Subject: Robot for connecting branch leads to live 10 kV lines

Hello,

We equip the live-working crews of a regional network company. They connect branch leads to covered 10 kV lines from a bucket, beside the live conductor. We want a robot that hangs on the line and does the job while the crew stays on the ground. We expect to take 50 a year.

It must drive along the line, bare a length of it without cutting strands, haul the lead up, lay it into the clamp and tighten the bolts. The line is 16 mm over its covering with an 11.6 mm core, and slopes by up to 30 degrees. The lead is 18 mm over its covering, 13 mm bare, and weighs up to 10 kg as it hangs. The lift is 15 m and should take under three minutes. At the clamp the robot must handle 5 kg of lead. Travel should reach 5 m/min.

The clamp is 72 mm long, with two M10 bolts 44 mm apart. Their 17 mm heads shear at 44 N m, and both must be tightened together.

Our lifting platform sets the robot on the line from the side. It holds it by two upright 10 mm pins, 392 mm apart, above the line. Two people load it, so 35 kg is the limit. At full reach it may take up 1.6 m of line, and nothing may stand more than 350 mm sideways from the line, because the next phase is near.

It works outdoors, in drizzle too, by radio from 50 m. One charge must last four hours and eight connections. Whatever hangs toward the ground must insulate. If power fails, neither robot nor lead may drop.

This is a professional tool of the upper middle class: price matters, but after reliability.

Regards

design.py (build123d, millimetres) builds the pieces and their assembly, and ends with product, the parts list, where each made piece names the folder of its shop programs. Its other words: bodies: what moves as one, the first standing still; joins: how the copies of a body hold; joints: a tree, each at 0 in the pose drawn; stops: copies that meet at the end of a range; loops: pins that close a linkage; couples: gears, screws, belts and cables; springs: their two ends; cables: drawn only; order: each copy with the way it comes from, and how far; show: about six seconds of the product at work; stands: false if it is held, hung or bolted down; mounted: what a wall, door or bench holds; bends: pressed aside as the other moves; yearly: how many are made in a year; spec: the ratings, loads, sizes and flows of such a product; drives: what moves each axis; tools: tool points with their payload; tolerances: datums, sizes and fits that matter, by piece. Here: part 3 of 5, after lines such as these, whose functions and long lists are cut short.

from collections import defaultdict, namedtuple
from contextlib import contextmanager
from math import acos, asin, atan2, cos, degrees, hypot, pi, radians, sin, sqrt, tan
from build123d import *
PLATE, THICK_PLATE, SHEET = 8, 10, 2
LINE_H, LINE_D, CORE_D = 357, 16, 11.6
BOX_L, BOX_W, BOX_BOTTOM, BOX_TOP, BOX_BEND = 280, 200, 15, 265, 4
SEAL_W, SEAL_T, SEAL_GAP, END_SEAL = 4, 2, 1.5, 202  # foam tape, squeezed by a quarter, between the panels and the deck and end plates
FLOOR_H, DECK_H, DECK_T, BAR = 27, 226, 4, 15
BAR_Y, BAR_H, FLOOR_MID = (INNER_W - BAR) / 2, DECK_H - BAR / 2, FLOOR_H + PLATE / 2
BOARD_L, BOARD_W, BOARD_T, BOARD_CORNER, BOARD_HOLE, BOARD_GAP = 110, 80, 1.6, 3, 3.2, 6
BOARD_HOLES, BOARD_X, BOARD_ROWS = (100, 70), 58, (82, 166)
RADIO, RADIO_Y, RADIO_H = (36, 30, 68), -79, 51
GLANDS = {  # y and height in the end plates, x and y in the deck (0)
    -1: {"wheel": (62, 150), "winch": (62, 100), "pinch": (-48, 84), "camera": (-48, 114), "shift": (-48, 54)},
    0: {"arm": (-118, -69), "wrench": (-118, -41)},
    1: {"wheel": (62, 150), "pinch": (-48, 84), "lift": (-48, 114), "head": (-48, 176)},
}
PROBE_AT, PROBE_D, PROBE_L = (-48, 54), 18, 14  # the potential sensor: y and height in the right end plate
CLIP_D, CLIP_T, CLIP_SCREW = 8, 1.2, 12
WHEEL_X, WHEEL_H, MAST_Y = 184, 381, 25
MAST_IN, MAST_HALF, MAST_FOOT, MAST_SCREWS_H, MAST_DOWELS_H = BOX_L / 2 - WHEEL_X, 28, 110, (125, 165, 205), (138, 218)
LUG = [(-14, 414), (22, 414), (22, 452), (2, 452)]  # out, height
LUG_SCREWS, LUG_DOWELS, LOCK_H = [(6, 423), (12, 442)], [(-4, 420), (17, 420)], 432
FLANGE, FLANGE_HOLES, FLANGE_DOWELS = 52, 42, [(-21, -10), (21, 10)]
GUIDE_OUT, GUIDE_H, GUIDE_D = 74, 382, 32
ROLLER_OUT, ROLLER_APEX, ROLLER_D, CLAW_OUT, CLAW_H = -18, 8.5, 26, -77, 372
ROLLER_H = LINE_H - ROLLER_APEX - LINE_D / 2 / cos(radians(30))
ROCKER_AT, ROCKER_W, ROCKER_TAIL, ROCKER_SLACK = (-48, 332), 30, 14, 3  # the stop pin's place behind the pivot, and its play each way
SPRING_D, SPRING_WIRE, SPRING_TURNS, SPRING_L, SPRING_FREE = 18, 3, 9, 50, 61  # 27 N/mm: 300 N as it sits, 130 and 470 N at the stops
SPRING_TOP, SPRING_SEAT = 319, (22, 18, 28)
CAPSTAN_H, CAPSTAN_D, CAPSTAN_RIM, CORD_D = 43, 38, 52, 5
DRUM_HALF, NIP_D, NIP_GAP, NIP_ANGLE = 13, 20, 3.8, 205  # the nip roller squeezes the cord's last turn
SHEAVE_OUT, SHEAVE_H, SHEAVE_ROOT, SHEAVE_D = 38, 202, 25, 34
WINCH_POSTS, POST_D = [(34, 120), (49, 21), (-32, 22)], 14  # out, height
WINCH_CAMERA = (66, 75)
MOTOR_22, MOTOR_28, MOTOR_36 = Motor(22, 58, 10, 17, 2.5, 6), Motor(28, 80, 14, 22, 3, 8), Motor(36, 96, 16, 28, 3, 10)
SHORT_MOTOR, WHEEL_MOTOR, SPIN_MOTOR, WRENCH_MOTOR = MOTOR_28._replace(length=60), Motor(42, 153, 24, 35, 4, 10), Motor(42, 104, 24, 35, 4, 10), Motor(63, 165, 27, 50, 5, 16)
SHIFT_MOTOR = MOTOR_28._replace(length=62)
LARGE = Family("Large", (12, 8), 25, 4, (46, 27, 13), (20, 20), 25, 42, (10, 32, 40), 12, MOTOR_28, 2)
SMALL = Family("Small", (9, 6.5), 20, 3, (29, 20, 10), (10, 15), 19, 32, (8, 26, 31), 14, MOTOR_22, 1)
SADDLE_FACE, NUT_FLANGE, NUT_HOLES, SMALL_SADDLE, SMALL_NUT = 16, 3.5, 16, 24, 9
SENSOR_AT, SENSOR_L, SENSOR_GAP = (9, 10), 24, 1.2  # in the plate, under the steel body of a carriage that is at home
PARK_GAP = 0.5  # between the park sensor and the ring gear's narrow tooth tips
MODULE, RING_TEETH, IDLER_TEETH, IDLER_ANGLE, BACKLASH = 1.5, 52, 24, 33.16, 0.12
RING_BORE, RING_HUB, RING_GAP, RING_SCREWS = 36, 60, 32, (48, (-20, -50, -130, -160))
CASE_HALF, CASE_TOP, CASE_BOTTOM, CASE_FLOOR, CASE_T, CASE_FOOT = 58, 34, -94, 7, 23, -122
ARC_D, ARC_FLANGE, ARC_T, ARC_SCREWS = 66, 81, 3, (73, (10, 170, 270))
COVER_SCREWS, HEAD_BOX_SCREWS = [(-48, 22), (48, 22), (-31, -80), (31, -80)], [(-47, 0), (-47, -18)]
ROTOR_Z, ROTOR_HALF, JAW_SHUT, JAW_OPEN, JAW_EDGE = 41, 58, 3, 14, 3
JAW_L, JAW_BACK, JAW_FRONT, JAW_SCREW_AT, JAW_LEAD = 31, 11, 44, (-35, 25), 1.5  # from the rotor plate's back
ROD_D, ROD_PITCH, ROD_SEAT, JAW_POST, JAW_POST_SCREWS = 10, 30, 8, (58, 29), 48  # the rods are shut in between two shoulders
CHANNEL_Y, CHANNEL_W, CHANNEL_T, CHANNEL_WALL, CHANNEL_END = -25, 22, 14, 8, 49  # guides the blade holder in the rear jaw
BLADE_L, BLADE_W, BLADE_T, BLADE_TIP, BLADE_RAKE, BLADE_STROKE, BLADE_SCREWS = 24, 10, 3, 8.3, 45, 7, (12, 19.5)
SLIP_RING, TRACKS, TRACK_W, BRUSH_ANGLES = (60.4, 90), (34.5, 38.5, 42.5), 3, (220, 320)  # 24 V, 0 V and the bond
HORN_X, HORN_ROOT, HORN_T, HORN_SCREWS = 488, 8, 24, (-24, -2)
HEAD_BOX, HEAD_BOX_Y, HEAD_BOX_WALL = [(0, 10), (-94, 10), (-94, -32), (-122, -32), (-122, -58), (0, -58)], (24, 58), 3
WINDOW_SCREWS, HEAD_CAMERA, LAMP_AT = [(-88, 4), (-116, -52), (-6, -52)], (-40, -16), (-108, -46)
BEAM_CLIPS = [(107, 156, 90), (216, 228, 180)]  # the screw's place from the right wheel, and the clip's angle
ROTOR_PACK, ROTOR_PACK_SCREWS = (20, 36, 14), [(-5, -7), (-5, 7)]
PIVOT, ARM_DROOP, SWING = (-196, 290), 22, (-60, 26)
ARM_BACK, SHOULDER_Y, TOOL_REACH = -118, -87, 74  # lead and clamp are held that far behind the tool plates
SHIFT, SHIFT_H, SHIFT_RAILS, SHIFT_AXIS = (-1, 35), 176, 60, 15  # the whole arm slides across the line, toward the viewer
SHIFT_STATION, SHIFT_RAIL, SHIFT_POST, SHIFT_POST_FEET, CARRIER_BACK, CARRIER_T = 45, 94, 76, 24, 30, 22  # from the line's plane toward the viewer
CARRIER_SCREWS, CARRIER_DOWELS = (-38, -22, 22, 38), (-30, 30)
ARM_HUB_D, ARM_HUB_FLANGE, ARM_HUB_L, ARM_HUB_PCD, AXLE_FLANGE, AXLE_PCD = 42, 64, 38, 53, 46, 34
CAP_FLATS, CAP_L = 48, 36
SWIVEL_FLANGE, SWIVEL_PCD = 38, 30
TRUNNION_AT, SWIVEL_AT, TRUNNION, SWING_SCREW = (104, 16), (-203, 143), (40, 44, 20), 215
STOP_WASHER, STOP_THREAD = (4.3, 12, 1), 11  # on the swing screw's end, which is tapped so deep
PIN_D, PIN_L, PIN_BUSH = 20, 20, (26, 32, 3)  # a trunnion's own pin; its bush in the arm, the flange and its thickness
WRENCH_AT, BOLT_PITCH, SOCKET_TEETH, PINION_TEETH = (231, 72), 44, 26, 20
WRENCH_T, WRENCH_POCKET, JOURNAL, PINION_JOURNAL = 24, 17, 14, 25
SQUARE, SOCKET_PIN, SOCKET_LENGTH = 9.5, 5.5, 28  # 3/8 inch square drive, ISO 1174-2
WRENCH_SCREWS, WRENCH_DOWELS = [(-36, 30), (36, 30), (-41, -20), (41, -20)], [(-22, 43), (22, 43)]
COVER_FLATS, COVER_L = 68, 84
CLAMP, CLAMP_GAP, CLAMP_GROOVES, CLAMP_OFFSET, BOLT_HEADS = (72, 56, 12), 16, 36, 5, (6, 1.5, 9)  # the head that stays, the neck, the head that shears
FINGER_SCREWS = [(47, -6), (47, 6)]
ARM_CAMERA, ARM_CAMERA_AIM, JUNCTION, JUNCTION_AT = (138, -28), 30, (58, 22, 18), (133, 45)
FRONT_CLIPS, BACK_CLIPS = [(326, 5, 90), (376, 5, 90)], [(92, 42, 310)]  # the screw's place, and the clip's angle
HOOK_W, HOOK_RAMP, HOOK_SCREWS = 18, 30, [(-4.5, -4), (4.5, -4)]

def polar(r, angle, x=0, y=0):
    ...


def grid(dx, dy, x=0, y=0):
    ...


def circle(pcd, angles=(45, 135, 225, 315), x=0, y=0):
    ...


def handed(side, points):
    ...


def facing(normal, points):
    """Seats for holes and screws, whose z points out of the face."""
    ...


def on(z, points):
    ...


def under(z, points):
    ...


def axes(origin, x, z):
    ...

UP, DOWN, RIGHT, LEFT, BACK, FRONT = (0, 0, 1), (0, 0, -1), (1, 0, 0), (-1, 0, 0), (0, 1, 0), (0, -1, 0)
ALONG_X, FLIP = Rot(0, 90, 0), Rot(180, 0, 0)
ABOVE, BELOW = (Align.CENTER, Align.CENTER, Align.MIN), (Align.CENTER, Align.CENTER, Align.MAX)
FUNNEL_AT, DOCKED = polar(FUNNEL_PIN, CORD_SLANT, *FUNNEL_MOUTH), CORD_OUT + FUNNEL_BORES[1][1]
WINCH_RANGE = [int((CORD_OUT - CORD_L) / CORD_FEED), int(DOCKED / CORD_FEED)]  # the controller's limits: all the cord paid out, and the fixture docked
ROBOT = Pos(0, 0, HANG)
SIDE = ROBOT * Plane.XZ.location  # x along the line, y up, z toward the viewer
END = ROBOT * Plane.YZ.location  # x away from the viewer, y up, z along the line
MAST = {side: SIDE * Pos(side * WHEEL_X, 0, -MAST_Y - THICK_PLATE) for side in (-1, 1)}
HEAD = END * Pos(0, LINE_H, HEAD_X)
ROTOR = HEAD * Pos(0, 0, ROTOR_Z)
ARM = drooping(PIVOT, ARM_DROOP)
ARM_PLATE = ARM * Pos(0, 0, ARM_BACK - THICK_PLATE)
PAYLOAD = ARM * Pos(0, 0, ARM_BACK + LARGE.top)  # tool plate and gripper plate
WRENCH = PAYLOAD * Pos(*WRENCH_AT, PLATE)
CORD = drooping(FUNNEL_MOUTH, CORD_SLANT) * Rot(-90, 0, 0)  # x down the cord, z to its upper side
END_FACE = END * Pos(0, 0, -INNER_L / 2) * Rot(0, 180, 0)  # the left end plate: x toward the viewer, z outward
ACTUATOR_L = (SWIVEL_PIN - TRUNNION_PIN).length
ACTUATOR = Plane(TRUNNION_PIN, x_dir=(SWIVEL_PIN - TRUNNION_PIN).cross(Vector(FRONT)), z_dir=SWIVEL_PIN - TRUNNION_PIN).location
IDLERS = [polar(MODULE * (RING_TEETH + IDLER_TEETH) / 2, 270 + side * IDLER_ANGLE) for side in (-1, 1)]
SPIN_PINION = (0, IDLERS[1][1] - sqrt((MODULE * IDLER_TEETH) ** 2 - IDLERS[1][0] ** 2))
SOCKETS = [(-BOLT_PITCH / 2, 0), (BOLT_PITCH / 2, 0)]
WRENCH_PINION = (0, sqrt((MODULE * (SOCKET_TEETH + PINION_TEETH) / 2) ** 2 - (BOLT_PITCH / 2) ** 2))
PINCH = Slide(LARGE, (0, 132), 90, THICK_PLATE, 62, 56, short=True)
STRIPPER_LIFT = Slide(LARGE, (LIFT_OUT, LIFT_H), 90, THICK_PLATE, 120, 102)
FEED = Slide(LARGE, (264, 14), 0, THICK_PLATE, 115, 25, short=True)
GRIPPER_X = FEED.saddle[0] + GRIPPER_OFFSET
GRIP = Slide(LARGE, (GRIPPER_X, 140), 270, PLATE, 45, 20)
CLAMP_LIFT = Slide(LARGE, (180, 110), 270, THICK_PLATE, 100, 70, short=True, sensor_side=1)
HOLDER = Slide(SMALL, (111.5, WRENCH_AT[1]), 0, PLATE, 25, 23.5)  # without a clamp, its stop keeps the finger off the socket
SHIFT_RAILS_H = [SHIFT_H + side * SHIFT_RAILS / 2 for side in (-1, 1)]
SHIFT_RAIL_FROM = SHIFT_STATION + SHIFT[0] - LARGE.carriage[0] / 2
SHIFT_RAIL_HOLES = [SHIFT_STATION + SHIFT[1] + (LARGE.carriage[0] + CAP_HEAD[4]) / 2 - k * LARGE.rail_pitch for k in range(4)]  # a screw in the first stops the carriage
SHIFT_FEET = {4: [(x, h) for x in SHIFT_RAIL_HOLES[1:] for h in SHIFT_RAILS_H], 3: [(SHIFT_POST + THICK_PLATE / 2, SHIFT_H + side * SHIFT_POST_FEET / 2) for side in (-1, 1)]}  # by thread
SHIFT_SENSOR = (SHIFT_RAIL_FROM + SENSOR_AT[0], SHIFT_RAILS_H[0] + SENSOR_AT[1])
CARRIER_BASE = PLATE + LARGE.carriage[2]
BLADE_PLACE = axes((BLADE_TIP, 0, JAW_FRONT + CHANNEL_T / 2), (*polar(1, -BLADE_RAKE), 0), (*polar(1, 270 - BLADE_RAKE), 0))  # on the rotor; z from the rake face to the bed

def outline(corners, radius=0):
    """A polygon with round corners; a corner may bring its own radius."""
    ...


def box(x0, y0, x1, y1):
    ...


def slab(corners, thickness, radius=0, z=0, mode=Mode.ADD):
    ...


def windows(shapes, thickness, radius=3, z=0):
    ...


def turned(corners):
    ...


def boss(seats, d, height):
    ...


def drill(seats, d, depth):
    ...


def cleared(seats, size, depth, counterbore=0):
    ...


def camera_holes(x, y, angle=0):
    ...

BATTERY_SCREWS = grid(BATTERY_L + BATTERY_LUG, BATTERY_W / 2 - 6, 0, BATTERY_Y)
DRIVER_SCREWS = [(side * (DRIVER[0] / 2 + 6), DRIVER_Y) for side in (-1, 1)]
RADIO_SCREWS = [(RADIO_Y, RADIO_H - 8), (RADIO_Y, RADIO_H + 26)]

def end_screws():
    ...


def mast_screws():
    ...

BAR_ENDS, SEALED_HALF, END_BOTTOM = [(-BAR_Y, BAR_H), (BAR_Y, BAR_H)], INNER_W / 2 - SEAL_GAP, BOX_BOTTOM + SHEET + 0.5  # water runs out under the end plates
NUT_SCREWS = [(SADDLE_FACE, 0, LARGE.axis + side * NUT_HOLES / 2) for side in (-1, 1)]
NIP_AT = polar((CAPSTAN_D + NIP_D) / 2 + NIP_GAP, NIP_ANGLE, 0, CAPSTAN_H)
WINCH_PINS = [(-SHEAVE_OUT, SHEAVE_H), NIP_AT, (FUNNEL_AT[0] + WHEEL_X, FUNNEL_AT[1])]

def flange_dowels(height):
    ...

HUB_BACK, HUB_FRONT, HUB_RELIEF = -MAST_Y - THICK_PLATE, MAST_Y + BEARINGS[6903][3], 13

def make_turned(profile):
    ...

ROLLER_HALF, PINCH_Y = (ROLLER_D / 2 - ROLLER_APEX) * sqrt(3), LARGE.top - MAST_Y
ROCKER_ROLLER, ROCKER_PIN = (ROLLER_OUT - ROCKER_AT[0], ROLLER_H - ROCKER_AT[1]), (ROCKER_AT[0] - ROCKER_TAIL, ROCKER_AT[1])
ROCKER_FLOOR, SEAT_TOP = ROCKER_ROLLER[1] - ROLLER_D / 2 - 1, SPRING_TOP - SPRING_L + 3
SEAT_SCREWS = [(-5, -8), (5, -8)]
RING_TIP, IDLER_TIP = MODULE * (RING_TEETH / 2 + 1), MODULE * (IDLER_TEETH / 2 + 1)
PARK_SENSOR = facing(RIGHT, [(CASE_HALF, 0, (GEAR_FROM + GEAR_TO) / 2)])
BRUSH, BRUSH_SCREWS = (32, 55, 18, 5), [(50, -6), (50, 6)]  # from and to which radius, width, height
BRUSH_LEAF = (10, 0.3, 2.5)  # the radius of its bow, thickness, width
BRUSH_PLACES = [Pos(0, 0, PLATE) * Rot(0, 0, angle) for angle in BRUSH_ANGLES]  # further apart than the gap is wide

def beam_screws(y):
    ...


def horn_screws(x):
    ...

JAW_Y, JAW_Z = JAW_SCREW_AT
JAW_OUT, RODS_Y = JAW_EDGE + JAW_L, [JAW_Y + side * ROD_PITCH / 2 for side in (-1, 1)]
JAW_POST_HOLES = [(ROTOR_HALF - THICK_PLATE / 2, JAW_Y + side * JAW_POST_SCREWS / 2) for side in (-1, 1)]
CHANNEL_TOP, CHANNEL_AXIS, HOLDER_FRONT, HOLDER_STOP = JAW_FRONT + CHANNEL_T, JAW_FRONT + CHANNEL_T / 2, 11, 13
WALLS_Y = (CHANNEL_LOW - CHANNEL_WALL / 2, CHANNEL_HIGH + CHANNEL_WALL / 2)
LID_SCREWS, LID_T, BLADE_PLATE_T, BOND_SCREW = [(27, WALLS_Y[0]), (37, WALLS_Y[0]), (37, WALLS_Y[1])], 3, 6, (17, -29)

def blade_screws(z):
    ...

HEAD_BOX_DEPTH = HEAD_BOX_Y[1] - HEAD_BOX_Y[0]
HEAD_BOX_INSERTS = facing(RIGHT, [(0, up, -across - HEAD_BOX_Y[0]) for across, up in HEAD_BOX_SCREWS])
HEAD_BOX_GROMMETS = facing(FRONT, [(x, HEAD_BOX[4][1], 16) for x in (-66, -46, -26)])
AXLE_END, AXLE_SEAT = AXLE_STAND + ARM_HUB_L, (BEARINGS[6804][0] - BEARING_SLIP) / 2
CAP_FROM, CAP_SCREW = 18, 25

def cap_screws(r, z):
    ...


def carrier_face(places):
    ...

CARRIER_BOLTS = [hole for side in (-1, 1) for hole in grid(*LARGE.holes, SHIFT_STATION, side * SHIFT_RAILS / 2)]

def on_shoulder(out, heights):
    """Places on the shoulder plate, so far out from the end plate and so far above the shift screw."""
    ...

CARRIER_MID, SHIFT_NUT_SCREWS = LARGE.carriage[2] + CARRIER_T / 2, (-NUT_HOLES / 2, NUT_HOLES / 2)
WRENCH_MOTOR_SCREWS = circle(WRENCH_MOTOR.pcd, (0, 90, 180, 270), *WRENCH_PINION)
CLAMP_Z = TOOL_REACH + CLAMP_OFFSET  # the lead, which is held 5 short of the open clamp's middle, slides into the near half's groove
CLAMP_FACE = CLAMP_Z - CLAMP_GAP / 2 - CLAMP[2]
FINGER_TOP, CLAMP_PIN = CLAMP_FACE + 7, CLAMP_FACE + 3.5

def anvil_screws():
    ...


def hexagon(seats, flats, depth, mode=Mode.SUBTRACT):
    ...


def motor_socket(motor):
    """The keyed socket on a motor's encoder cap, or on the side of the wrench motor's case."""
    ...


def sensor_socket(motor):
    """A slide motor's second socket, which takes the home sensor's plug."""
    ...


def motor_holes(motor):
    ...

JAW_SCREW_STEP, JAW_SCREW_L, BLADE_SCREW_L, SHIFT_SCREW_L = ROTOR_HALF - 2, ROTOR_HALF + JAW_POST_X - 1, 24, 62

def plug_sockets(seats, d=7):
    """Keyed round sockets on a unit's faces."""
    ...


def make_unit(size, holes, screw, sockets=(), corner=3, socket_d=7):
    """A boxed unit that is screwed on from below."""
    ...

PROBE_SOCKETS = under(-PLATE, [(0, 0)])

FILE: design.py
def make_brush_block():  # its three bowed leaves stand 0.8 further out where the ring's gap passes, and ride up on its ends either way
    (inner, outer, width, height), (bow, thickness, leaf_w) = BRUSH, BRUSH_LEAF
    with BuildPart() as block:
        with BuildSketch(*[Plane.YZ.offset(r) for r in TRACKS]):
            with Locations((0, ROTOR_Z - BOARD_T - CASE_T - PLATE - bow)):
                Circle(bow)
                Circle(bow - thickness, mode=Mode.SUBTRACT)
        extrude(amount=leaf_w / 2, both=True)
        split(bisect_by=Plane.XY.offset(height - 1))
        slab(box(inner, -width / 2, outer, width / 2), height, 1)
        cleared(on(height, BRUSH_SCREWS), 3, height)
    return block.part


def make_thumb_screw():  # a hot stick turns it by its ring
    with BuildPart() as screw:
        turned([(0, -25), (2.5, -25, 0.5), (2.5, 0), (5, 0), (5, 3, 0.5), (0, 3)])
        boss(facing(FRONT, [(0, 2, 9)]), 16, 4)
        drill(facing(FRONT, [(0, -2, 9)]), 10, 4)
    return screw.part


def make_seal(length):
    with BuildPart() as tape:
        Box(length, SEAL_W, SEAL_T, align=ABOVE)
    return tape.part


def make_lugged(size, holes, lug, sockets):
    """A boxed unit on a base with two flanges."""
    with BuildPart() as unit:
        slab(box(-size[0] / 2, -size[1] / 2, size[0] / 2, size[1] / 2), size[2], 4)
        chamfer(unit.edges().group_by(Axis.Z)[-1], 2)
        slab(box(-size[0] / 2 - lug, -size[1] / 2, size[0] / 2 + lug, size[1] / 2), 4, 4)
        cleared(on(4, holes), 4, 4)
        plug_sockets(sockets, 12)
    return unit.part


RADIO_HOLES = [(y - RADIO_Y, h - RADIO_H) for y, h in RADIO_SCREWS]


def make_radio():
    with BuildPart() as radio:
        add(make_unit((RADIO[1], RADIO[2], RADIO[0]), RADIO_HOLES, 4, corner=5))
        boss(facing(BACK, [(0, RADIO[2] / 2, RADIO[0] / 2)]), 13, 42)  # stub aerial
    return radio.part


def make_panel_part(d, behind, front):
    """A switch, socket or aerial whose own nut holds it in the deck."""
    return make_turned([(0, -behind), (d / 2 - 1, -behind), (d / 2 - 1, -12), (d / 2, -12), (d / 2, 0)] + front)


def make_panel_nut(d, rim=2, height=4):
    with BuildPart() as nut:
        hexagon([Pos(0, 0, height)], d + 2 * rim, height, Mode.ADD)
        drill([Pos(0, 0, height)], d, height)
    return nut.part


def make_main_switch():
    with BuildPart() as switch:
        add(make_panel_part(22, 48, [(16, 0), (16, 10, 2), (0, 10)]))
        slab(box(-4, -16, 4, 16), 12, 3, z=10)
    return switch.part


def make_gland():
    with BuildPart() as gland:
        turned([(4.75, -8), (8, -8), (8, 0), (7.6, 0.1), (7.6, 19), (10, 19), (7.6, 25), (4.75, 25)])
        hexagon([Pos(0, 0, 3.5)], 19, 3.5, Mode.ADD)
        hexagon([Pos(0, 0, 19)], 19, 13, Mode.ADD)
        drill([Pos(0, 0, 25)], 9.5, 33)
    return gland.part


def make_potential_sensor():  # its electrode stands outside the shielding, under a cap, and reads the field between robot and earth
    with BuildPart() as probe:
        turned([(0, -PLATE), (8, -PLATE), (8, 0), (PROBE_D / 2, 0), (PROBE_D / 2, PROBE_L, 3), (0, PROBE_L)])
        hexagon([Pos(0, 0, 4)], 19, 4, Mode.ADD)
        plug_sockets(PROBE_SOCKETS)
    return probe.part


def make_standoff(size, length):
    with BuildPart() as standoff:
        hexagon([Pos(0, 0, length)], {3: 5.5, 4: 7}[size], length, Mode.ADD)
        boss(under(0, [(0, 0)]), size, 6)
        drill([Pos(0, 0, length)], size, length - 1.5)
    return standoff.part


def make_socket():  # 17 mm, 3/8 inch drive, ISO 2725-2
    with BuildPart() as socket:
        turned([(0, 0), (9.5, 0), (9.5, 9), (12, 13), (12, SOCKET_LENGTH, 0.5), (0, SOCKET_LENGTH)])
        half = SQUARE / 2 + 0.04
        windows([box(-half, -half, half, half)], 12, 0)
        drill(facing(FRONT, [(0, -12, SOCKET_PIN)]), 3.1, 24)
        hexagon([Pos(0, 0, SOCKET_LENGTH)], 17.2, 11)
    return socket.part


def make_clamp():
    length, height, thickness = CLAMP
    with BuildPart() as clamp:
        for z in (CLAMP_GAP / 2, -CLAMP_GAP / 2 - thickness):
            slab(box(-length / 2, -height / 2, length / 2, height / 2), thickness, 3, z)
        with Locations(*[(0, y, z) for y, z in grid(CLAMP_GROOVES, CLAMP_GAP - 4)]):
            Cylinder(7, length, rotation=(0, 90, 0), mode=Mode.SUBTRACT)
        boss(on(-CLAMP_GAP / 2, SOCKETS), 14, CLAMP_GAP)
        drill(on(CLAMP_GAP / 2 + thickness, SOCKETS), 10.2, CLAMP_GAP + 2 * thickness)
        drill(facing(LEFT, [(-length / 2, 0, CLAMP_PIN - CLAMP_Z)]), 4.1, 4)
    return clamp.part


def make_clamp_bolt():  # the socket holds only the outer head, which shears at 44 N m; the other socket then goes on alone
    stays, neck, shears = BOLT_HEADS
    with BuildPart() as bolt:
        turned([(0, -45), (5, -45, 1), (5, 0), (4, 0), (4, stays + neck), (0, stays + neck)])
        hexagon([Pos(0, 0, stays)], 17, stays, Mode.ADD)
        hexagon([Pos(0, 0, sum(BOLT_HEADS))], 17, shears, Mode.ADD)
    return bolt.part


def make_circlip():
    with BuildPart() as clip:
        boss(on(0, [(0, 0.5)]), 23.2, 1.2)
        slab(box(-5.8, -13.2, 5.8, -6), 1.2, 1.5)
        drill(on(1.2, [(0, 0)]), 19, 1.2)
        windows([box(-1.8, -15, 1.8, 0)], 1.2, 0)
        drill(on(1.2, [(-3.8, -11), (3.8, -11)]), 2, 1.2)
    return clip.part


def make_status_lamp():
    with BuildPart() as lamp:
        revolve(Plane.XZ * outline([(0, 0), (2.9, 0), (2.9, 1), (2.5, 1), (2.5, 8.6, 2.4), (0, 8.6)]), Axis.Z)
        boss(under(0, [(-1.27, 0), (1.27, 0)]), 0.5, 4)
    return lamp.part


def make_grommet():
    return make_turned([(4, -5.5), (5.7, -5.5), (6.7, -3.4), (6.7, -3), (6, -3), (6, 0), (8, 0), (8, 2, 0.7), (4, 2)])


def make_cable_clip():
    r = CLIP_D / 2 + CLIP_T
    with BuildPart() as clip:
        with BuildSketch(Plane.XZ):
            with Locations((0, r)):
                Circle(r)
            Rectangle(CLIP_SCREW + 5, 2 * CLIP_T, align=Align.MIN)
            with Locations((0, r)):
                Circle(CLIP_D / 2, mode=Mode.SUBTRACT)
        extrude(amount=5, both=True)
        cleared(on(2 * CLIP_T, [(CLIP_SCREW, 0)]), 4, 2 * CLIP_T)
    return clip.part

# ---------------------------------------------------------------- putting it together

PLACES, BODIES, STEPS, JOINS, JOINTS, COUPLES, DRIVES, STOPS = defaultdict(list), defaultdict(list, line=[]), [[]], [], [], [], [], []
SCREWS = {}  # all go in with a medium thread locker, but for those in plastics


def spot(frame, point=(0, 0, 0)):
    return [round(v, 3) for v in (frame * Pos(*point)).position]


def heading(frame, way):
    return [round(v, 6) for v in ((frame * Pos(*way)).position - frame.position).normalized()]


def copy(piece, place, body):
    PLACES[piece].append(place)
    BODIES[body].append(name := f"{piece}-{len(PLACES[piece])}")
    return name


def put(frame, way, travel, *names):
    STEPS[-1].append({"put": list(names), "from": heading(frame, way), "travel": travel})


def fit(piece, place, body, way=UP, travel=60, join=None):
    """One copy in one step; it comes from way, in its own frame."""
    put(place, way, travel, name := copy(piece, place, body))
    if join:
        JOINS.append([name, *join])
    return name


def screws(kind, size, length, frame, seats, body, further=4):
    SCREWS[piece := f"{kind} screw M{size}x{length}"] = kind, size, length
    for way in dict.fromkeys(tuple(heading(place, UP)) for place in seats):
        put(frame, way, length + further, *[copy(piece, frame * place, body) for place in seats if tuple(heading(place, UP)) == way])


@contextmanager
def built_aside(name, frame, way, travel):
    STEPS.append([])
    yield
    steps = STEPS.pop()
    STEPS[-1].append({"group": name, "steps": steps})
    put(frame, way, travel, "@" + name)


def joint(name, kind, base, frame, way=UP, moves=None, **more):
    JOINTS.append({"name": name, "type": kind, "on": base, "moves": moves or name, "at": spot(frame), "axis": heading(frame, way), **more})


def drive(name, by, rated, peak, speed, brake=True):
    DRIVES.append({"joint": name, "by": by, "rated": rated, "peak": peak, "speed": speed, "brake": brake})


def motor(case, shaft, place, base, body, turn=0, key=0, travel=40):
    """A gear motor, pushed home along its shaft."""
    put(place, DOWN, travel, *(pair := [copy(case, place * Rot(0, 0, turn), base), copy(shaft, place * Rot(0, 0, key), body)]))
    return pair


def bearing(size, place, way, hub, turning, still, pressed):
    """The ring that turns is pressed to its hub on the bench. Gives the other, which later slips into its seat, in retaining compound."""
    rings = {ring: copy(f"Bearing {size} {ring}", place, turning if ring == pressed else still) for ring in ("inner", "outer")}
    put(place, way, 20, *rings.values())
    JOINS.append([rings.pop(pressed), hub, "press"])
    return rings.popitem()[1]


def dowels(size, frame, seats, body, into, out):
    """Pins that are pressed into a piece and stand that far out of it."""
    length = int(size.split("x")[1])
    for place in seats:
        fit(f"Dowel {size}", frame * place * Pos(0, 0, out - length), body, UP, length, (into, "press"))


def meshed(phase, teeth, direction, other_teeth):
    """Where a tooth of the other gear stands, which lies in that direction."""
    return direction + 180 + 180 / other_teeth + (direction - phase) * teeth / other_teeth


def toward(a, b):
    return degrees(atan2(b[1] - a[1], b[0] - a[0]))


SLIDES = {"Pinch": PINCH, "Stripper lift": STRIPPER_LIFT, "Feed": FEED, "Grip": GRIP, "Clamp lift": CLAMP_LIFT, "Holder": HOLDER}
PLUGS, SENSORS = {}, {}  # where the cables of each axis end


def mount_sensor(name, outside, thickness, body):
    """A home sensor, screwed through a plate from outside and locked."""
    face = outside * Pos(0, 0, SENSOR_GAP - 2.5 - thickness) * FLIP
    fit("Home sensor", face, body, DOWN, 30)
    fit("Sensor nut", outside, body, UP, 20)
    SENSORS[name] = body, face * Pos(0, 0, -SENSOR_L) * FLIP


def screw_axis(name, base, spindle, pair, nut, lead, span, *rating):
    """The joints and the drive of a slide; it has no brake, but its screw locks itself."""
    joint(name + " screw", "hinge", base, spindle)
    joint(name, "slide", base, spindle, range=list(span))
    COUPLES.append({"follows": name + " screw", "drive": name, "ratio": -360 / lead, "between": [pair[1], nut]})
    drive(name, pair, *rating)


def stops(name, span, *pairs):
    STOPS.extend({"joint": name, "at": at, "between": list(pair)} for at, pair in zip(span, pairs))


def mount_slide(kind, host, base, name, turn):
    """Rail, drive, saddle and stop on a plate. Turn: where the motor's socket points."""
    slide = SLIDES[kind]
    family, frame, size = slide.family, host * slide.place, slide.family.name
    post_t, length, place, span = family.post[0], slide.host + 6, frame * Pos(slide.station, 0, 0), (-slide.drawn, slide.stroke - slide.drawn)
    put(frame, UP, 30, copy(f"{kind} rail", frame * Pos(slide.middle, 0, 0), base), carriage := copy(f"{size} carriage", place, name))
    screws("Sunk", family.screw, length, host, slide.feet("rail"), base)
    spindle, gear_motor = frame * Pos(0, 0, family.axis) * ALONG_X, SHORT_MOTOR if slide.short else family.motor
    with built_aside(name + " drive", frame, UP, 50):
        post = fit(f"{size} motor post", frame, base)
        pair = motor(f"{'Short' if slide.short else size} slide motor", f"{kind} screw", spindle, base, name + " screw", turn, travel=slide.room + 20)
        screws("Cap", family.motor.screw, 10 if family is LARGE else 8, spindle, on(post_t - family.motor.screw - 0.5, circle(family.motor.pcd)), base)
    screws("Sunk", family.screw, length, host, slide.feet("post"), base)
    PLUGS[name] = base, spindle * Rot(0, 0, turn) * motor_socket(gear_motor)
    if family is LARGE:
        mount_sensor(name, host * slide.sensor, slide.host, base)
        PLUGS[name + " sensor"] = base, spindle * Rot(0, 0, turn) * sensor_socket(gear_motor)
        fit("Large saddle", place, name, RIGHT, slide.room)
        nut = fit("Large nut", place * Pos(SADDLE_FACE, 0, family.axis) * ALONG_X, name, UP, slide.room)
        screws("Cap", 3, 10, place * Pos(NUT_FLANGE, 0, 0), facing(RIGHT, NUT_SCREWS), name)
    else:
        place *= Rot(0, 0, 180)
        with built_aside(name + " saddle", frame, RIGHT, slide.room):
            saddle = fit("Small saddle", place, name)
            nut = fit("Small nut", place * Pos(SMALL_SADDLE / 2, 0, family.axis) * ALONG_X, name, UP, 20, (saddle, "glue"))  # retaining compound
    stop = fit(f"{size} rail stop", frame * Pos(post_t + slide.room, 0, 0), base, RIGHT, 20)
    screws("Sunk", family.screw, length, host, slide.feet("stop"), base)
    screw_axis(name, base, spindle, pair, nut, family.lead, span, *((300, 600, 3.3 if slide.short else 5) if family is LARGE else (200, 400, 1.5)))
    stops(name, span, (carriage, post), (carriage, stop))


def mount_clips(face, clips, body):
    for x, y, angle in clips:
        fit("Cable clip", face * Pos(x, y) * Rot(0, 0, angle) * Pos(-CLIP_SCREW, 0), body, UP, 20)
    screws("Button", 4, 10, face, on(2 * CLIP_T, [clip[:2] for clip in clips]), body)


def bolt_to_saddle(slide, plate, body, side=1):
    screws("Cap", 3, 40 if slide.family is LARGE else 35, plate, on(PLATE if slide.family is LARGE else THICK_PLATE, handed(side, slide.payload_holes())), body)


def mount_hub(side, mast, height, name, rim, turn, **limits):
    """Motor and hub of a wheel or the capstan; the hub brings both its bearings with it. Gives the rim's copy and the front bearing's outer ring."""
    axis, flange = SIDE * Pos(side * WHEEL_X, height, 0), MAST[side] * Pos(0, height, -PLATE)
    dowels("4x16", MAST[side], under(0, flange_dowels(height)), "frame", mast, 7)
    with built_aside(name + " motor", flange, DOWN, 40):
        fit("Motor flange", flange, "frame")
        pair = motor("Wheel motor", "Wheel motor shaft", flange, "frame", name, turn)
        screws("Sunk", 4, 14, flange, on(PLATE, motor_holes(WHEEL_MOTOR)), "frame")
    screws("Cap", 4, 16, flange, under(0, grid(FLANGE_HOLES, FLANGE_HOLES)), "frame")
    with built_aside(name, axis, UP, 40):
        hub = fit("Hub", axis, name)
        wheel = fit(rim, axis, name, join=(hub, "press"))
        rear, front = [bearing(6903, axis * Pos(0, 0, z), way, hub, name, "frame", "inner") for z, way in ((HUB_BACK, DOWN), (MAST_Y, UP))]
        if rim == "Tyre":
            fit("Hub cap", axis * Pos(0, 0, HUB_FRONT), name, join=(hub, "press"))
    JOINS.append([rear, mast, "glue"])  # retaining compound
    PLUGS[name] = "frame", flange * Rot(0, 0, turn) * motor_socket(WHEEL_MOTOR)
    joint(name, "hinge", "frame", axis, **limits)
    drive(name, pair, 5, 6.4, 300)  # the peak is what the limit of 3.6 A gives
    return wheel, front


SPRINGS = []

def build_pinch(side, hand):
    middle, pinch, rocker = SIDE * Pos(side * WHEEL_X, 0, 0), hand + " pinch", hand + " rocker"
    mount_slide("Pinch", MAST[side], "frame", pinch, 90)
    plate, turned_over = middle * Pos(0, 0, PINCH_Y), Rot(0, 180 * (side < 0), 0)
    pivot, roller, block = [middle * Pos(side * x, h, 0) for x, h in (ROCKER_AT, (ROLLER_OUT, ROLLER_H), (ROLLER_OUT, SEAT_TOP))]
    coil, washer = block * Pos(0, -3, 0) * Rot(-90, 0, 0), PINCH_Y - 1.6
    with built_aside(pinch + " plate", SIDE, UP, 60):
        carrier = fit("Pinch plate", plate * Pos(0, 0, PLATE * (side < 0)) * turned_over, pinch)
        fit("Washer M6", pivot * Pos(0, 0, washer), pinch, DOWN, 20)  # the bonding braid is soldered to it
        with built_aside(rocker, SIDE, DOWN, 40):
            lever = fit("Rocker", pivot * Pos(0, 0, washer - 0.1 - ROCKER_W / 2) * turned_over, rocker)
            fit("Pinch roller", roller, hand + " roller", BACK, 30)
            fit("Dowel 8x30", roller * Pos(0, 0, washer - 0.1 - ROCKER_W), rocker, UP, 40, (lever, "press"))
        fit("Shoulder screw 8x30", pivot * Pos(0, 0, washer) * FLIP, pinch)
        pin = fit("Dowel 4x16", plate * Pos(side * ROCKER_PIN[0], ROCKER_PIN[1], -PLATE), pinch, UP, 20, (carrier, "press"))
        spring = fit("Pinch spring", coil, pinch, DOWN, 20)
        fit("Spring seat", block, pinch, FRONT, 20)
        screws("Cap", 5, 30, block, under(PINCH_Y - SPRING_SEAT[2] + 5, SEAT_SCREWS), pinch)
    bolt_to_saddle(PINCH, plate, pinch)
    swing = round(2 * degrees(atan2(ROCKER_SLACK / 2, sqrt(ROCKER_TAIL ** 2 - ROCKER_SLACK ** 2 / 4))), 1)
    joint(rocker, "hinge", pinch, pivot, (0, 0, side), range=[-swing, swing], after={pinch: -10})
    stops(rocker, (-swing, swing), (lever, pin), (lever, pin))
    SPRINGS.append({"copy": spring, "from": [pinch, spot(coil)], "to": [rocker, spot(coil, (0, 0, SPRING_L))]})
    joint(hand + " roller", "hinge", rocker, roller)


def build_mast(side):
    hand, middle = "left" if side < 0 else "right", SIDE * Pos(side * WHEEL_X, 0, 0)
    mast = fit(f"{hand.title()} mast", MAST[side], "frame")
    dowels("5x16", MAST[side], facing((-side, 0, 0), [(side * MAST_IN, h, THICK_PLATE / 2) for h in MAST_DOWELS_H]), "frame", mast, 7.5)
    build_pinch(side, hand)
    tyre, ring = mount_hub(side, mast, WHEEL_H, hand + " wheel", "Tyre", 180)
    lug = middle * Rot(0, 180 * (side < 0), 0)
    with built_aside(hand + " lug", SIDE, UP, 60):
        bridge = fit("Lug", lug, "frame")
        dowels("4x12", lug, on(MAST_Y, LUG_DOWELS) + under(-MAST_Y, LUG_DOWELS), "frame", bridge, 4.5)
    screws("Cap", 5, 20, MAST[side], under(0, handed(side, LUG_SCREWS)), "frame")
    fit(f"{hand.title()} shield", middle * Pos(0, 0, MAST_Y), "frame", UP, 30, (ring, "glue"))  # retaining compound
    screws("Cap", 5, 16, middle, on(MAST_Y + THICK_PLATE / 2, handed(side, LUG_SCREWS)), "frame")
    fit("Thumb screw", lug * Pos(LUG[1][0], LOCK_H, 0) * ALONG_X * Rot(0, 0, 90), "frame", UP, 30)
    return mast, tyre


def build_winch(mast):
    middle, front = SIDE * Pos(-WHEEL_X, 0, 0), MAST_Y + THICK_PLATE
    guide, sheave = middle * Pos(-GUIDE_OUT, GUIDE_H, -MAST_Y), middle * Pos(-SHEAVE_OUT, SHEAVE_H, 0)
    fit("Guide roller", guide, "guide roller")
    fit("Shoulder screw 8x40", guide, "frame")
    joint("guide roller", "hinge", "frame", guide)
    capstan, ring = mount_hub(-1, mast, CAPSTAN_H, "winch", "Capstan", 0, range=WINCH_RANGE)
    fit("Dowel 8x70", sheave * Pos(0, 0, -front), "frame", UP, 20, (mast, "press"))
    fit("Sheave", sheave, "sheave")
    joint("sheave", "hinge", "frame", sheave)
    nip = middle * Pos(*NIP_AT, 0)
    fit("Nip roller", nip, "nip roller", (*polar(1, NIP_ANGLE), 0), 30)
    fit("Dowel 8x70", nip * Pos(0, 0, -front), "frame", UP, 70, (mast, "press"))
    joint("nip roller", "hinge", "frame", nip)
    put(SIDE, UP, 30, *[copy("Winch post", middle * Pos(*point), "frame") for point in handed(-1, WINCH_POSTS)])
    screws("Cap", 5, 20, middle, under(-front, handed(-1, WINCH_POSTS)), "frame")
    dowels("8x20", middle, on(-MAST_Y, WINCH_PINS[2:]), "frame", mast, 10)
    fit("Funnel", CORD, "dock", BACK, 30)
    joint("dock", "hinge", "frame", SIDE * Pos(*FUNNEL_AT, 0), slack=True)  # the cord, and then the lead, turn it
    with built_aside("winch cheek", SIDE, UP, 30):
        cheek = fit("Winch cheek", middle * Pos(0, 0, MAST_Y), "frame", join=(ring, "glue"))  # retaining compound
        dowels("8x20", middle, under(MAST_Y, WINCH_PINS[2:]), "frame", cheek, 10)
        fit("Camera", WINCH_CAMERA_PLACE, "frame", BACK, 20)
        screws("Cap", 3, 16, middle, under(MAST_Y, handed(-1, camera_holes(*WINCH_CAMERA))), "frame")
    screws("Cap", 5, 20, middle, on(front, handed(-1, WINCH_POSTS)), "frame")
    return capstan


def build_rotor():
    plate = fit("Rotor plate", ROTOR, "spin")
    fit("Slip ring", SLIP_RING_PLACE, "spin", UP, 20, (plate, "glue"))


def build_jaws():
    spindle, posts = ROTOR * axes((ROTOR_HALF, JAW_Y, JAW_Z), BACK, LEFT), {side: ROTOR * axes((side * ROTOR_HALF, JAW_Y, THICK_PLATE), (0, -side, 0), (-side, 0, 0)) for side in (-1, 1)}
    jaws, nuts, span = {}, {}, (-JAW_OPEN, JAW_SHUT)
    with built_aside("jaw unit", ROTOR, UP, 50):
        post = fit("Jaw motor post", posts[1], "spin")
        pair = motor("Jaw motor", "Jaw screw", spindle, "spin", "jaws screw", 90, travel=JAW_SCREW_L + 10)
        screws("Cap", 3, 10, spindle, on(THICK_PLATE - 3.5, circle(SHORT_MOTOR.pcd)), "spin")
        for y in RODS_Y:
            fit("Jaw rod", spindle * Pos(y - JAW_Y, 0, THICK_PLATE - ROD_SEAT), "spin", UP, 30)
        for side, body, jaw, nut in ((1, "jaws", "Rear jaw", "Jaw nut"), (-1, "front jaw", "Front jaw", "Left-hand nut")):
            outside = lambda y, depth: ROTOR * facing((side, 0, 0), [(side * (JAW_OUT - depth), y, JAW_Z)])[0]
            with built_aside(jaw.lower() + " block", ROTOR, LEFT, 2 * ROTOR_HALF):
                jaws[side] = fit(jaw, ROTOR, body)
                for y in RODS_Y:
                    fit("Rod bush", outside(y, 0.5), body, UP, 35, (jaws[side], "press"))
                nuts[side] = fit(nut, outside(JAW_Y, 2), body, UP, 20, (jaws[side], "glue"))  # turned until the V is central, before the retaining compound sets
        fit("Jaw end post", posts[-1], "spin", DOWN, 20)
    screws("Cap", 4, 30, ROTOR, on(THICK_PLATE + 22, JAW_POST_HOLES + handed(-1, JAW_POST_HOLES)), "spin", 20)
    PLUGS["jaws"] = "spin", spindle * Rot(0, 0, 90) * motor_socket(SHORT_MOTOR)
    screw_axis("jaws", "spin", spindle, pair, nuts[1], JAW_LEAD, span, 300, 600, 1.5)
    stops("jaws", span, (jaws[1], post), (jaws[1], jaws[-1]))
    joint("front jaw", "slide", "spin", spindle, DOWN, range=list(span))
    COUPLES.append({"follows": "front jaw", "drive": "jaws screw", "ratio": -JAW_LEAD / 360, "left": True, "between": [nuts[-1], pair[1]]})
    fit("Rotor pack", ROTOR_PACK_PLACE, "spin")
    screws("Cap", 3, 20, ROTOR_PACK_PLACE, on(ROTOR_PACK[2], ROTOR_PACK_SCREWS), "spin")
    build_blade(jaws[1])
    fit("Horn", SIDE * Pos(HORN_X, LINE_H, ROTOR_HALF), "spin")
    screws("Cap", 4, 16, ROTOR, horn_screws(-ROTOR_HALF - HORN_ROOT), "spin")


def build_blade(jaw):
    spindle, span = ROTOR * axes((CHANNEL_END + BLADE_PLATE_T, CHANNEL_Y, CHANNEL_AXIS), BACK, LEFT), (0, BLADE_STROKE)
    with built_aside("blade holder", ROTOR, UP, 30):
        holder = fit("Blade holder", ROTOR, "blade")
        nut = fit("Small nut", ROTOR * Pos(CHANNEL_END - 2, CHANNEL_Y, CHANNEL_AXIS) * ALONG_X, "blade", UP, 20, (holder, "glue"))
        fit("Blade", ROTOR * BLADE_PLACE, "blade", DOWN, 20)
        screws("Sunk", 3, 8, ROTOR, blade_screws(0), "blade")
        screws("Button", 3, 5, ROTOR, on(CHANNEL_TOP - 0.05, [BOND_SCREW]), "blade")
    fit("Channel lid", ROTOR * Pos(0, 0, CHANNEL_TOP), "jaws")
    screws("Button", 3, 8, ROTOR, on(CHANNEL_TOP + LID_T, LID_SCREWS), "jaws")
    with built_aside("blade drive", ROTOR, RIGHT, 40):
        plate = fit("Blade motor plate", spindle, "jaws")
        pair = motor("Small slide motor", "Blade screw", spindle, "jaws", "blade screw", 180)
        screws("Cap", 2.5, 8, spindle, on(BLADE_PLATE_T - 3, circle(MOTOR_22.pcd)), "jaws")
    screws("Cap", 4, 12, spindle, under(0, [(y - CHANNEL_Y, 0) for y in WALLS_Y]), "jaws")
    PLUGS["blade"] = "jaws", spindle * Rot(0, 0, 180) * motor_socket(MOTOR_22)
    screw_axis("blade", "jaws", spindle, pair, nut, SMALL.lead, span, 200, 400, 1.5)  # it is fed until the potential sensor says that it touches the core, then backs off 0.2
    stops("blade", span, (nut, plate), (holder, jaw))


def build_stripper_head():
    body, floor, lid = "stripper lift", HEAD * Pos(0, 0, CASE_FLOOR), HEAD * Pos(0, 0, CASE_T)
    phases = [meshed(0, RING_TEETH, toward((0, 0), at), IDLER_TEETH) for at in IDLERS]
    phase, spindle = meshed(phases[0], IDLER_TEETH, toward(IDLERS[0], SPIN_PINION), IDLER_TEETH), HEAD * Pos(*SPIN_PINION, 0)
    case = fit("Gear case", HEAD, body)
    pair = motor("Spin motor", "Spin motor shaft", spindle, body, "spin pinion", 90, phase)
    PLUGS["spin"] = body, spindle * Rot(0, 0, 90) * motor_socket(SPIN_MOTOR)
    screws("Sunk", 4, 14, spindle, on(CASE_FLOOR, motor_holes(SPIN_MOTOR)), body)
    fit("Arc guide", floor, body)
    screws("Sunk", 3, 8, floor, on(ARC_T, circle(*ARC_SCREWS)), body)
    ring, pinion = fit("Ring gear", HEAD, "spin"), fit("Spin pinion", spindle * Rot(0, 0, phase), "spin pinion")
    joint("spin", "hinge", body, HEAD)  # forward, the blade's edge leads
    joint("spin pinion", "hinge", body, spindle)
    drive("spin", pair, 10, 12, 180, brake=False)  # the peak is what the limit of 3.6 A gives
    for name, at, angle in zip(("front idler", "rear idler"), IDLERS, phases):
        axis = HEAD * Pos(*at, 0) * Rot(0, 0, angle)
        fit("Dowel 8x30", axis, body, join=(case, "press"))
        with built_aside(name, HEAD, UP, 40):
            idler = fit("Idler", axis, name)
            for place in (axis * Pos(0, 0, CASE_T - 1.1), axis * Pos(0, 0, CASE_FLOOR + 1.1) * FLIP):
                fit("Bush 8x6", place, name, UP, 10, (idler, "press"))
        joint(name, "hinge", body, axis)
    COUPLES.append({"follows": "rear idler", "drive": "spin", "ratio": -RING_TEETH / IDLER_TEETH, "between": ["Idler-2", ring]})
    COUPLES.append({"follows": "spin pinion", "drive": "rear idler", "ratio": -1, "between": [pinion, "Idler-2"]})
    COUPLES.append({"follows": "front idler", "drive": "spin pinion", "ratio": -1, "between": ["Idler-1", pinion]})
    with built_aside("gear cover", HEAD, UP, 30):
        fit("Gear cover", lid, body)
        fit("Arc guide", lid * Rot(0, 180, 0), body)
        screws("Sunk", 3, 8, lid * Rot(0, 180, 0), on(ARC_T, circle(*ARC_SCREWS)), body)
    screws("Sunk", 4, 16, lid, on(PLATE, COVER_SCREWS), body)
    SENSORS["spin"] = body, HEAD * PARK_SENSOR[0] * Pos(0, 0, RING_TIP + PARK_GAP + SENSOR_L - CASE_HALF)
    fit("Home sensor", SENSORS["spin"][1] * Pos(0, 0, -SENSOR_L) * FLIP, body, DOWN, 30)
    fit("Sensor nut", HEAD * PARK_SENSOR[0], body, UP, 20)
    with built_aside("head box", HEAD, DOWN, 30):
        housing = fit("Head box", HEAD_BOX_PLACE, body)
        for place in HEAD_BOX_INSERTS:
            fit("Insert M4", HEAD_BOX_PLACE * place, body, UP, 12, (housing, "press"))  # melted in
        for place in HEAD_BOX_GROMMETS:
            fit("Grommet", HEAD_BOX_PLACE * place, body, UP, 10, (housing, "snap"))
        inside = HEAD_BOX_PLACE * Pos(0, 0, HEAD_BOX_DEPTH - HEAD_BOX_WALL)
        fit("Camera", HEAD_CAMERA_PLACE, body)
        screws("Button", 3, 8, HEAD_BOX_PLACE, on(HEAD_BOX_DEPTH, camera_holes(*HEAD_CAMERA)), body)
        fit("Status lamp", inside * Pos(*LAMP_AT, -1), body, DOWN, 40, (housing, "glue"))
        fit("Head window", HEAD_BOX_PLACE * Pos(0, 0, -SHEET), body, DOWN)
        put(HEAD_BOX_PLACE, DOWN, 14, *[copy("Tapping screw", HEAD_BOX_PLACE * place, body) for place in under(-SHEET, WINDOW_SCREWS)])
    screws("Sunk", 4, 40, lid, on(PLATE, HEAD_BOX_SCREWS), body)
    for place in BRUSH_PLACES:
        fit("Brush block", lid * place, body)
        screws("Button", 3, 10, lid * place, on(BRUSH[3], BRUSH_SCREWS), body)
    with built_aside("rotor", HEAD, UP, 30):
        build_rotor()
    screws("Sunk", 4, 18, ROTOR, on(THICK_PLATE, circle(*RING_SCREWS)), "spin")
    build_jaws()


def build_stripper():
    beam = SIDE * Pos(WHEEL_X, 0, PINCH_Y)
    mount_slide("Stripper lift", MAST[1], "frame", "stripper lift", 90)
    JOINTS[-1]["after"] = {"jaws": -JAW_OPEN}
    fit("Stripper beam", beam, "stripper lift")
    bolt_to_saddle(STRIPPER_LIFT, beam, "stripper lift")
    mount_clips(beam * Pos(0, 0, PLATE), BEAM_CLIPS, "stripper lift")
    with built_aside("stripper head", HEAD, BACK, 60):
        build_stripper_head()
    screws("Cap", 4, 18, HEAD, beam_screws(-PINCH_Y - PLATE), "stripper lift")


def build_wrench():
    body, spindle, finger = "clamp lift", WRENCH * Pos(*WRENCH_PINION, -PLATE), PAYLOAD * Pos(0, 0, PLATE + SMALL.top)
    plate = fit("Tool plate", PAYLOAD, body)
    mount_slide("Holder", PAYLOAD, body, "holder", 180)
    fit("Camera", ARM_CAMERA_PLACE, body, BACK)
    screws("Sunk", 3, 14, PAYLOAD, under(0, camera_holes(*ARM_CAMERA, ARM_CAMERA_AIM + 90)), body)
    pair = motor("Wrench motor", "Wrench motor shaft", spindle, body, "wrench pinion")
    PLUGS["sockets"] = body, spindle * motor_socket(WRENCH_MOTOR)
    screws("Sunk", 5, 16, WRENCH, on(0, WRENCH_MOTOR_SCREWS), body)
    fit("Bush 25x6", spindle * Pos(0, 0, PLATE), body, join=(plate, "press"))
    pinion = fit("Wrench pinion", spindle * Pos(0, 0, PLATE), "wrench pinion")
    joint("wrench pinion", "hinge", body, spindle)
    gears = {}
    for name, at in zip(("sockets", "outer socket"), SOCKETS):
        axis = WRENCH * Pos(*at, 0) * Rot(0, 0, meshed(0, PINION_TEETH, toward(WRENCH_PINION, at), SOCKET_TEETH) % (360 / SOCKET_TEETH))
        fit("Bush 14x8", axis, body, join=(plate, "press"))
        gears[name] = axis, fit("Socket gear", axis, name)
        joint(name, "hinge", body, axis)
    COUPLES.append({"follows": "wrench pinion", "drive": "sockets", "ratio": -SOCKET_TEETH / PINION_TEETH, "between": [pinion, gears["sockets"][1]]})
    COUPLES.append({"follows": "outer socket", "drive": "wrench pinion", "ratio": -PINION_TEETH / SOCKET_TEETH, "between": [gears["outer socket"][1], pinion]})
    drive("sockets", pair, 90, 135, 69, brake=False)  # for both sockets together: 45 N m a bolt
    with built_aside("wrench case", WRENCH, UP, 40):
        case = fit("Wrench case", WRENCH, body)
        dowels("4x16", WRENCH, under(0, WRENCH_DOWELS), body, case, PLATE)
        for at in SOCKETS:
            fit("Bush 14x8", WRENCH * Pos(*at, WRENCH_POCKET) * FLIP, body, UP, 30, (case, "press"))
        fit("Bush 25x6", WRENCH * Pos(*WRENCH_PINION, WRENCH_POCKET) * FLIP, body, UP, 30, (case, "press"))
    screws("Cap", 4, 30, WRENCH, on(WRENCH_T - 2, WRENCH_SCREWS), body)
    for name, (axis, gear) in gears.items():
        fit("Socket", axis * Pos(0, 0, WRENCH_T + 0.5), name)
        fit("Dowel 3x16", axis * Pos(0, 8, WRENCH_T + 0.5 + SOCKET_PIN) * Rot(90, 0, 0), name, UP, 20, (gear, "press"))
    fit("Fixed finger", WRENCH, body)
    screws("Cap", 4, 40, WRENCH, on(FINGER_TOP - 12, FINGER_SCREWS), body)
    bolts = [copy("Clamp bolt", axis * Pos(0, 0, CLAMP_FACE) * FLIP, name) for name, (axis, _) in gears.items()]
    put(WRENCH, UP, 60, copy("Clamp", WRENCH * Pos(0, 0, CLAMP_Z), body), *bolts)
    with built_aside("moving finger", WRENCH, LEFT, 60):
        fit("Dowel 4x12", WRENCH * Pos(3 - CLAMP[0] / 2, 0, CLAMP_PIN) * Rot(0, -90, 0), "holder", DOWN, 20, (fit("Moving finger", finger, "holder"), "press"))
    bolt_to_saddle(HOLDER, finger, "holder")


def build_gripper():
    hanger = PAYLOAD * Pos(0, 0, PLATE + LARGE.top)
    with built_aside("gripper", PAYLOAD, UP, 40):
        fit("Gripper plate", PAYLOAD, "feed")
        mount_slide("Grip", PAYLOAD, "feed", "grip", 270)
        with built_aside("hook", PAYLOAD, UP, 60):
            fit("Hook hanger", hanger, "grip")
            fit("Hook", hanger * Pos(GRIPPER_X, 0, PLATE) * Rot(0, -90, 0), "grip", RIGHT, 20)
            screws("Cap", 4, 16, hanger, under(0, [(GRIPPER_X + u, w) for u, w in HOOK_SCREWS]), "grip")
        bolt_to_saddle(GRIP, hanger, "grip")
        fit("Anvil", PAYLOAD * Pos(GRIPPER_X, 0, PLATE) * Rot(90, 0, 0), "feed", BACK, 90)
        screws("Sunk", 4, 16, PAYLOAD, under(0, anvil_screws()), "feed")
    bolt_to_saddle(FEED, PAYLOAD, "feed")


def build_arm():
    arm = fit("Arm plate", ARM_PLATE, "swing")
    hub = fit("Arm hub", ARM_HUB, "swing", DOWN)
    screws("Sunk", 4, 14, ARM_HUB, under(0, circle(ARM_HUB_PCD)), "swing")
    rings = [bearing(6804, ARM_HUB * Pos(0, 0, z), way, hub, "swing", "shift", "outer") for z, way in ((0, DOWN), (ARM_HUB_L - 7, UP))]
    fit("Trunnion bush", ARM_PLATE * Pos(*TRUNNION_AT, 0) * FLIP, "swing", UP, 20, (arm, "press"))
    mount_slide("Feed", ARM_PLATE, "swing", "feed", 180)
    mount_slide("Clamp lift", ARM_PLATE, "swing", "clamp lift", 180)
    mount_clips(ARM_PLATE * FLIP, [(x, -y, angle) for x, y, angle in FRONT_CLIPS], "swing")
    mount_clips(ARM_PLATE * Pos(0, 0, THICK_PLATE), BACK_CLIPS, "swing")
    fit("Junction box", JUNCTION_PLACE, "swing")
    screws("Sunk", 3, 16, ARM_PLATE, under(0, camera_holes(*JUNCTION_AT)), "swing")
    with built_aside("wrench", PAYLOAD, UP, 200):
        build_wrench()
    bolt_to_saddle(CLAMP_LIFT, PAYLOAD, "clamp lift")
    cover = WRENCH * Pos(*WRENCH_PINION, COVER_L - 6 - WRENCH_MOTOR.length - PLATE) * FLIP
    fit("Motor cover", cover, "clamp lift", UP, 90)
    screws("Button", 3, 8, cover, cap_screws(COVER_FLATS / 2, COVER_L - 16), "clamp lift")
    build_gripper()
    return rings


SHIFT_SPINDLE = END_FACE * Pos(SHIFT_POST, SHIFT_H, PLATE + SHIFT_AXIS) * ALONG_X


def mount_shift():
    """Two rails on the left end plate, and the drive between them; gives the drive."""
    face, carrier = END_FACE * Pos(0, 0, PLATE), END_FACE * Pos(0, SHIFT_H, CARRIER_BASE)
    for h in SHIFT_RAILS_H:
        put(face, UP, 30, copy("Shift rail", face * Pos(SHIFT_RAIL_FROM + SHIFT_RAIL / 2, h, 0), "frame"), carriage := copy("Large carriage", face * Pos(SHIFT_STATION, h, 0), "shift"))
    with built_aside("shift drive", face, UP, 50):
        made["shift post"] = fit("Shift post", face * Pos(SHIFT_POST, SHIFT_H, 0), "frame")
        pair = motor("Shift motor", "Shift screw", SHIFT_SPINDLE, "frame", "shift screw", travel=SHIFT_SCREW_L + 10)
        screws("Cap", 3, 10, SHIFT_SPINDLE, on(THICK_PLATE - 3.5, circle(SHIFT_MOTOR.pcd)), "frame")
    for size, feet in SHIFT_FEET.items():
        screws("Sunk", size, 14, END_FACE, under(0, feet), "frame", BOX_L / 4)
    screws("Cap", 4, 6, face, on(LARGE.rail[1], [(SHIFT_RAIL_HOLES[0], h) for h in SHIFT_RAILS_H]), "frame")
    made["shift stop"] = carriage, BODIES["frame"][-1]
    mount_sensor("shift", END_FACE * under(0, [SHIFT_SENSOR])[0], PLATE, "frame")
    PLUGS["shift"] = "frame", SHIFT_SPINDLE * motor_socket(SHIFT_MOTOR)
    with built_aside("carrier", face, UP, 40):
        dowels("5x16", carrier, carrier_face(CARRIER_DOWELS), "shift", fit("Carrier", carrier, "shift"), 8.5)
    screws("Cap", 3, 16, carrier, on(13, CARRIER_BOLTS), "shift")
    return pair


def build_shoulder(shift_drive):
    face, swivel, nut_block = SHOULDER * Pos(0, 0, THICK_PLATE), SIDE * Pos(*SWIVEL_AT, THICK_PLATE - SHOULDER_Y), ACTUATOR * Pos(0, 0, ACTUATOR_L)
    with built_aside("shoulder", SIDE, UP, 70):
        plate = fit("Shoulder plate", SHOULDER, "shift")
        axle = fit("Axle", face, "shift")
        screws("Cap", 5, 20, SHOULDER, under(0, circle(AXLE_PCD)), "shift")
        fit("Encoder magnet", face * Pos(0, 0, AXLE_END + 1.5), "shift", join=(axle, "glue"))
        fit("Swivel bush", swivel, "shift")
        screws("Cap", 4, 18, swivel, under(-THICK_PLATE, circle(SWIVEL_PCD)), "shift")
    screws("Cap", 5, 20, face, on(0, on_shoulder(CARRIER_MID, CARRIER_SCREWS)), "shift")
    nut = fit("Large nut", face * Pos(*on_shoulder(SHIFT_AXIS, [0])[0], 0) * Rot(0, 0, 90), "shift", UP, SHIFT_SCREW_L)
    screws("Cap", 3, 10, face, on(NUT_FLANGE, on_shoulder(SHIFT_AXIS, SHIFT_NUT_SCREWS)), "shift")
    screw_axis("shift", "frame", SHIFT_SPINDLE, shift_drive, nut, LARGE.lead, SHIFT, 300, 600, 3.3)
    stops("shift", SHIFT, (plate, made["shift post"]), made["shift stop"])
    with built_aside("lead arm", SIDE, UP, 150):
        rings = build_arm()
    JOINS.extend([ring, axle, "glue"] for ring in rings)  # retaining compound
    fit("Circlip", face * Pos(0, 0, AXLE_END + 0.05), "shift", UP, 10, (axle, "snap"))
    cap = ARM_HUB * Pos(0, 0, CAP_FROM)
    with built_aside("pivot cap", cap, UP, 40):
        fit("Swing encoder", cap * Pos(0, 0, CAP_L - 9), "swing", DOWN, 40, (fit("Pivot cap", cap, "swing"), "glue"))
    screws("Button", 3, 8, cap, cap_screws(CAP_FLATS / 2, CAP_SCREW - CAP_FROM), "swing")
    half, sunk = TRUNNION[2] / 2, on(TRUNNION[2] / 2 - 4, circle(MOTOR_36.pcd))
    with built_aside("swing actuator", SIDE, UP, 40):
        fit("Trunnion", ACTUATOR, "trunnion")
        pair = motor("Swing motor", "Swing screw", ACTUATOR * Pos(0, 0, -half), "trunnion", "swing screw", 0, travel=SWING_SCREW + 10)
        screws("Cap", 3, 20, ACTUATOR, sunk, "trunnion")
        with built_aside("swivel nut", ACTUATOR, UP, 90):
            fit("Trunnion", nut_block, "swivel")
            nut = fit("Swing nut", nut_block * Pos(0, 0, -half) * FLIP, "swivel")
            screws("Cap", 3, 20, nut_block, sunk, "swivel")
        tip = ACTUATOR * Pos(0, 0, SWING_SCREW - half)
        fit("Stop washer", tip, "swing screw", UP, 10)  # meets the nut just past the top of the swing, so that the screw cannot leave it
        screws("Button", 4, 10, tip, on(STOP_WASHER[2], [(0, 0)]), "swing screw")  # with thread locker
    PLUGS["swing"] = "trunnion", ACTUATOR * Pos(0, 0, -half) * motor_socket(MOTOR_36)
    pin = facing(BACK, [(0, TRUNNION[1] / 2 + PIN_L + 0.2, 0)])[0]
    fit("Retaining washer", ACTUATOR * pin, "trunnion", UP, 10)  # the screw itself keeps the other pin in its bush
    screws("Button", 6, 12, ACTUATOR, [pin * Pos(0, 0, 1.5)], "trunnion")
    joint("swing", "hinge", "shift", ARM * Pos(0, 0, ARM_BACK), range=list(SWING))
    joint("trunnion", "hinge", "swing", ACTUATOR, BACK)
    joint("swivel", "slide", "trunnion", nut_block)
    joint("swing screw", "hinge", "trunnion", ACTUATOR)
    COUPLES.append({"follows": "swing screw", "drive": "swivel", "ratio": -360 / 2, "between": [pair[1], nut]})
    drive("swing", pair, 48, 96, 7)


def gland(side, at):
    return END_PLATE[side] * outer(side, [at])[0] if side else ROBOT * Pos(*at, DECK_H + DECK_T)


def build_box():
    floor, wall = ROBOT * Pos(0, 0, FLOOR_H), SIDE * Pos(0, 0, -PLATE)
    fit("Floor", floor, "frame")
    with built_aside("boards", ROBOT, UP, 20):
        fit("Bulkhead", wall, "frame")
        for board in BOARD_PLACES:
            put(SIDE, UP, 12, *[copy("Standoff M3", board * Pos(x, y, -BOARD_GAP), "frame") for x, y in grid(*BOARD_HOLES)])
            fit("Power board" if board is BOARD_PLACES[-1] else "Drive board", board, "frame")
            screws("Button", 3, 5, board, on(BOARD_T, grid(*BOARD_HOLES)), "frame")
    for side, plate in END_PLATE.items():
        fit("Left end plate" if side < 0 else "Right end plate", plate, "frame", (0, 0, side))
        screws("Cap", 4, 16, plate, outer(side, end_screws()), "frame")
        put(plate, (0, 0, side), 12, *[copy("Cable gland", gland(side, at), "frame") for at in GLANDS[side].values()])
    fit("Potential sensor", gland(1, PROBE_AT), "frame")
    for y in (-BAR_Y, BAR_Y):
        fit("Cross bar", ROBOT * Pos(0, y, BAR_H), "frame")
    for side, plate in END_PLATE.items():
        screws("Sunk", 4, 16, plate, outer(side, BAR_ENDS), "frame")
    shift_drive = mount_shift()
    fit("Radio", RADIO_PLACE, "frame")
    screws("Cap", 4, 14, END_PLATE[-1], outer(1, RADIO_SCREWS), "frame", BOX_L / 4)
    for side, plate in END_PLATE.items():
        with built_aside(f"mast {side:+}", END, (0, 0, side), 60):
            mast, made["tyre", side] = build_mast(side)
            made["tool", side] = build_winch(mast) if side < 0 else build_stripper()
        screws("Cap", 5, 20, plate, outer(-side, mast_screws()), "frame", BOX_L / 4)
    build_shoulder(shift_drive)
    fit("Wrench driver", DRIVER_PLACE, "frame", FRONT)
    fit("Battery", BATTERY_PLACE, "frame", BACK, 100)
    screws("Cap", 4, 12, floor, on(PLATE + 4, DRIVER_SCREWS + BATTERY_SCREWS), "frame", DECK_H)


def outer(side, points):
    return on(PLATE, points) if side > 0 else under(0, points)
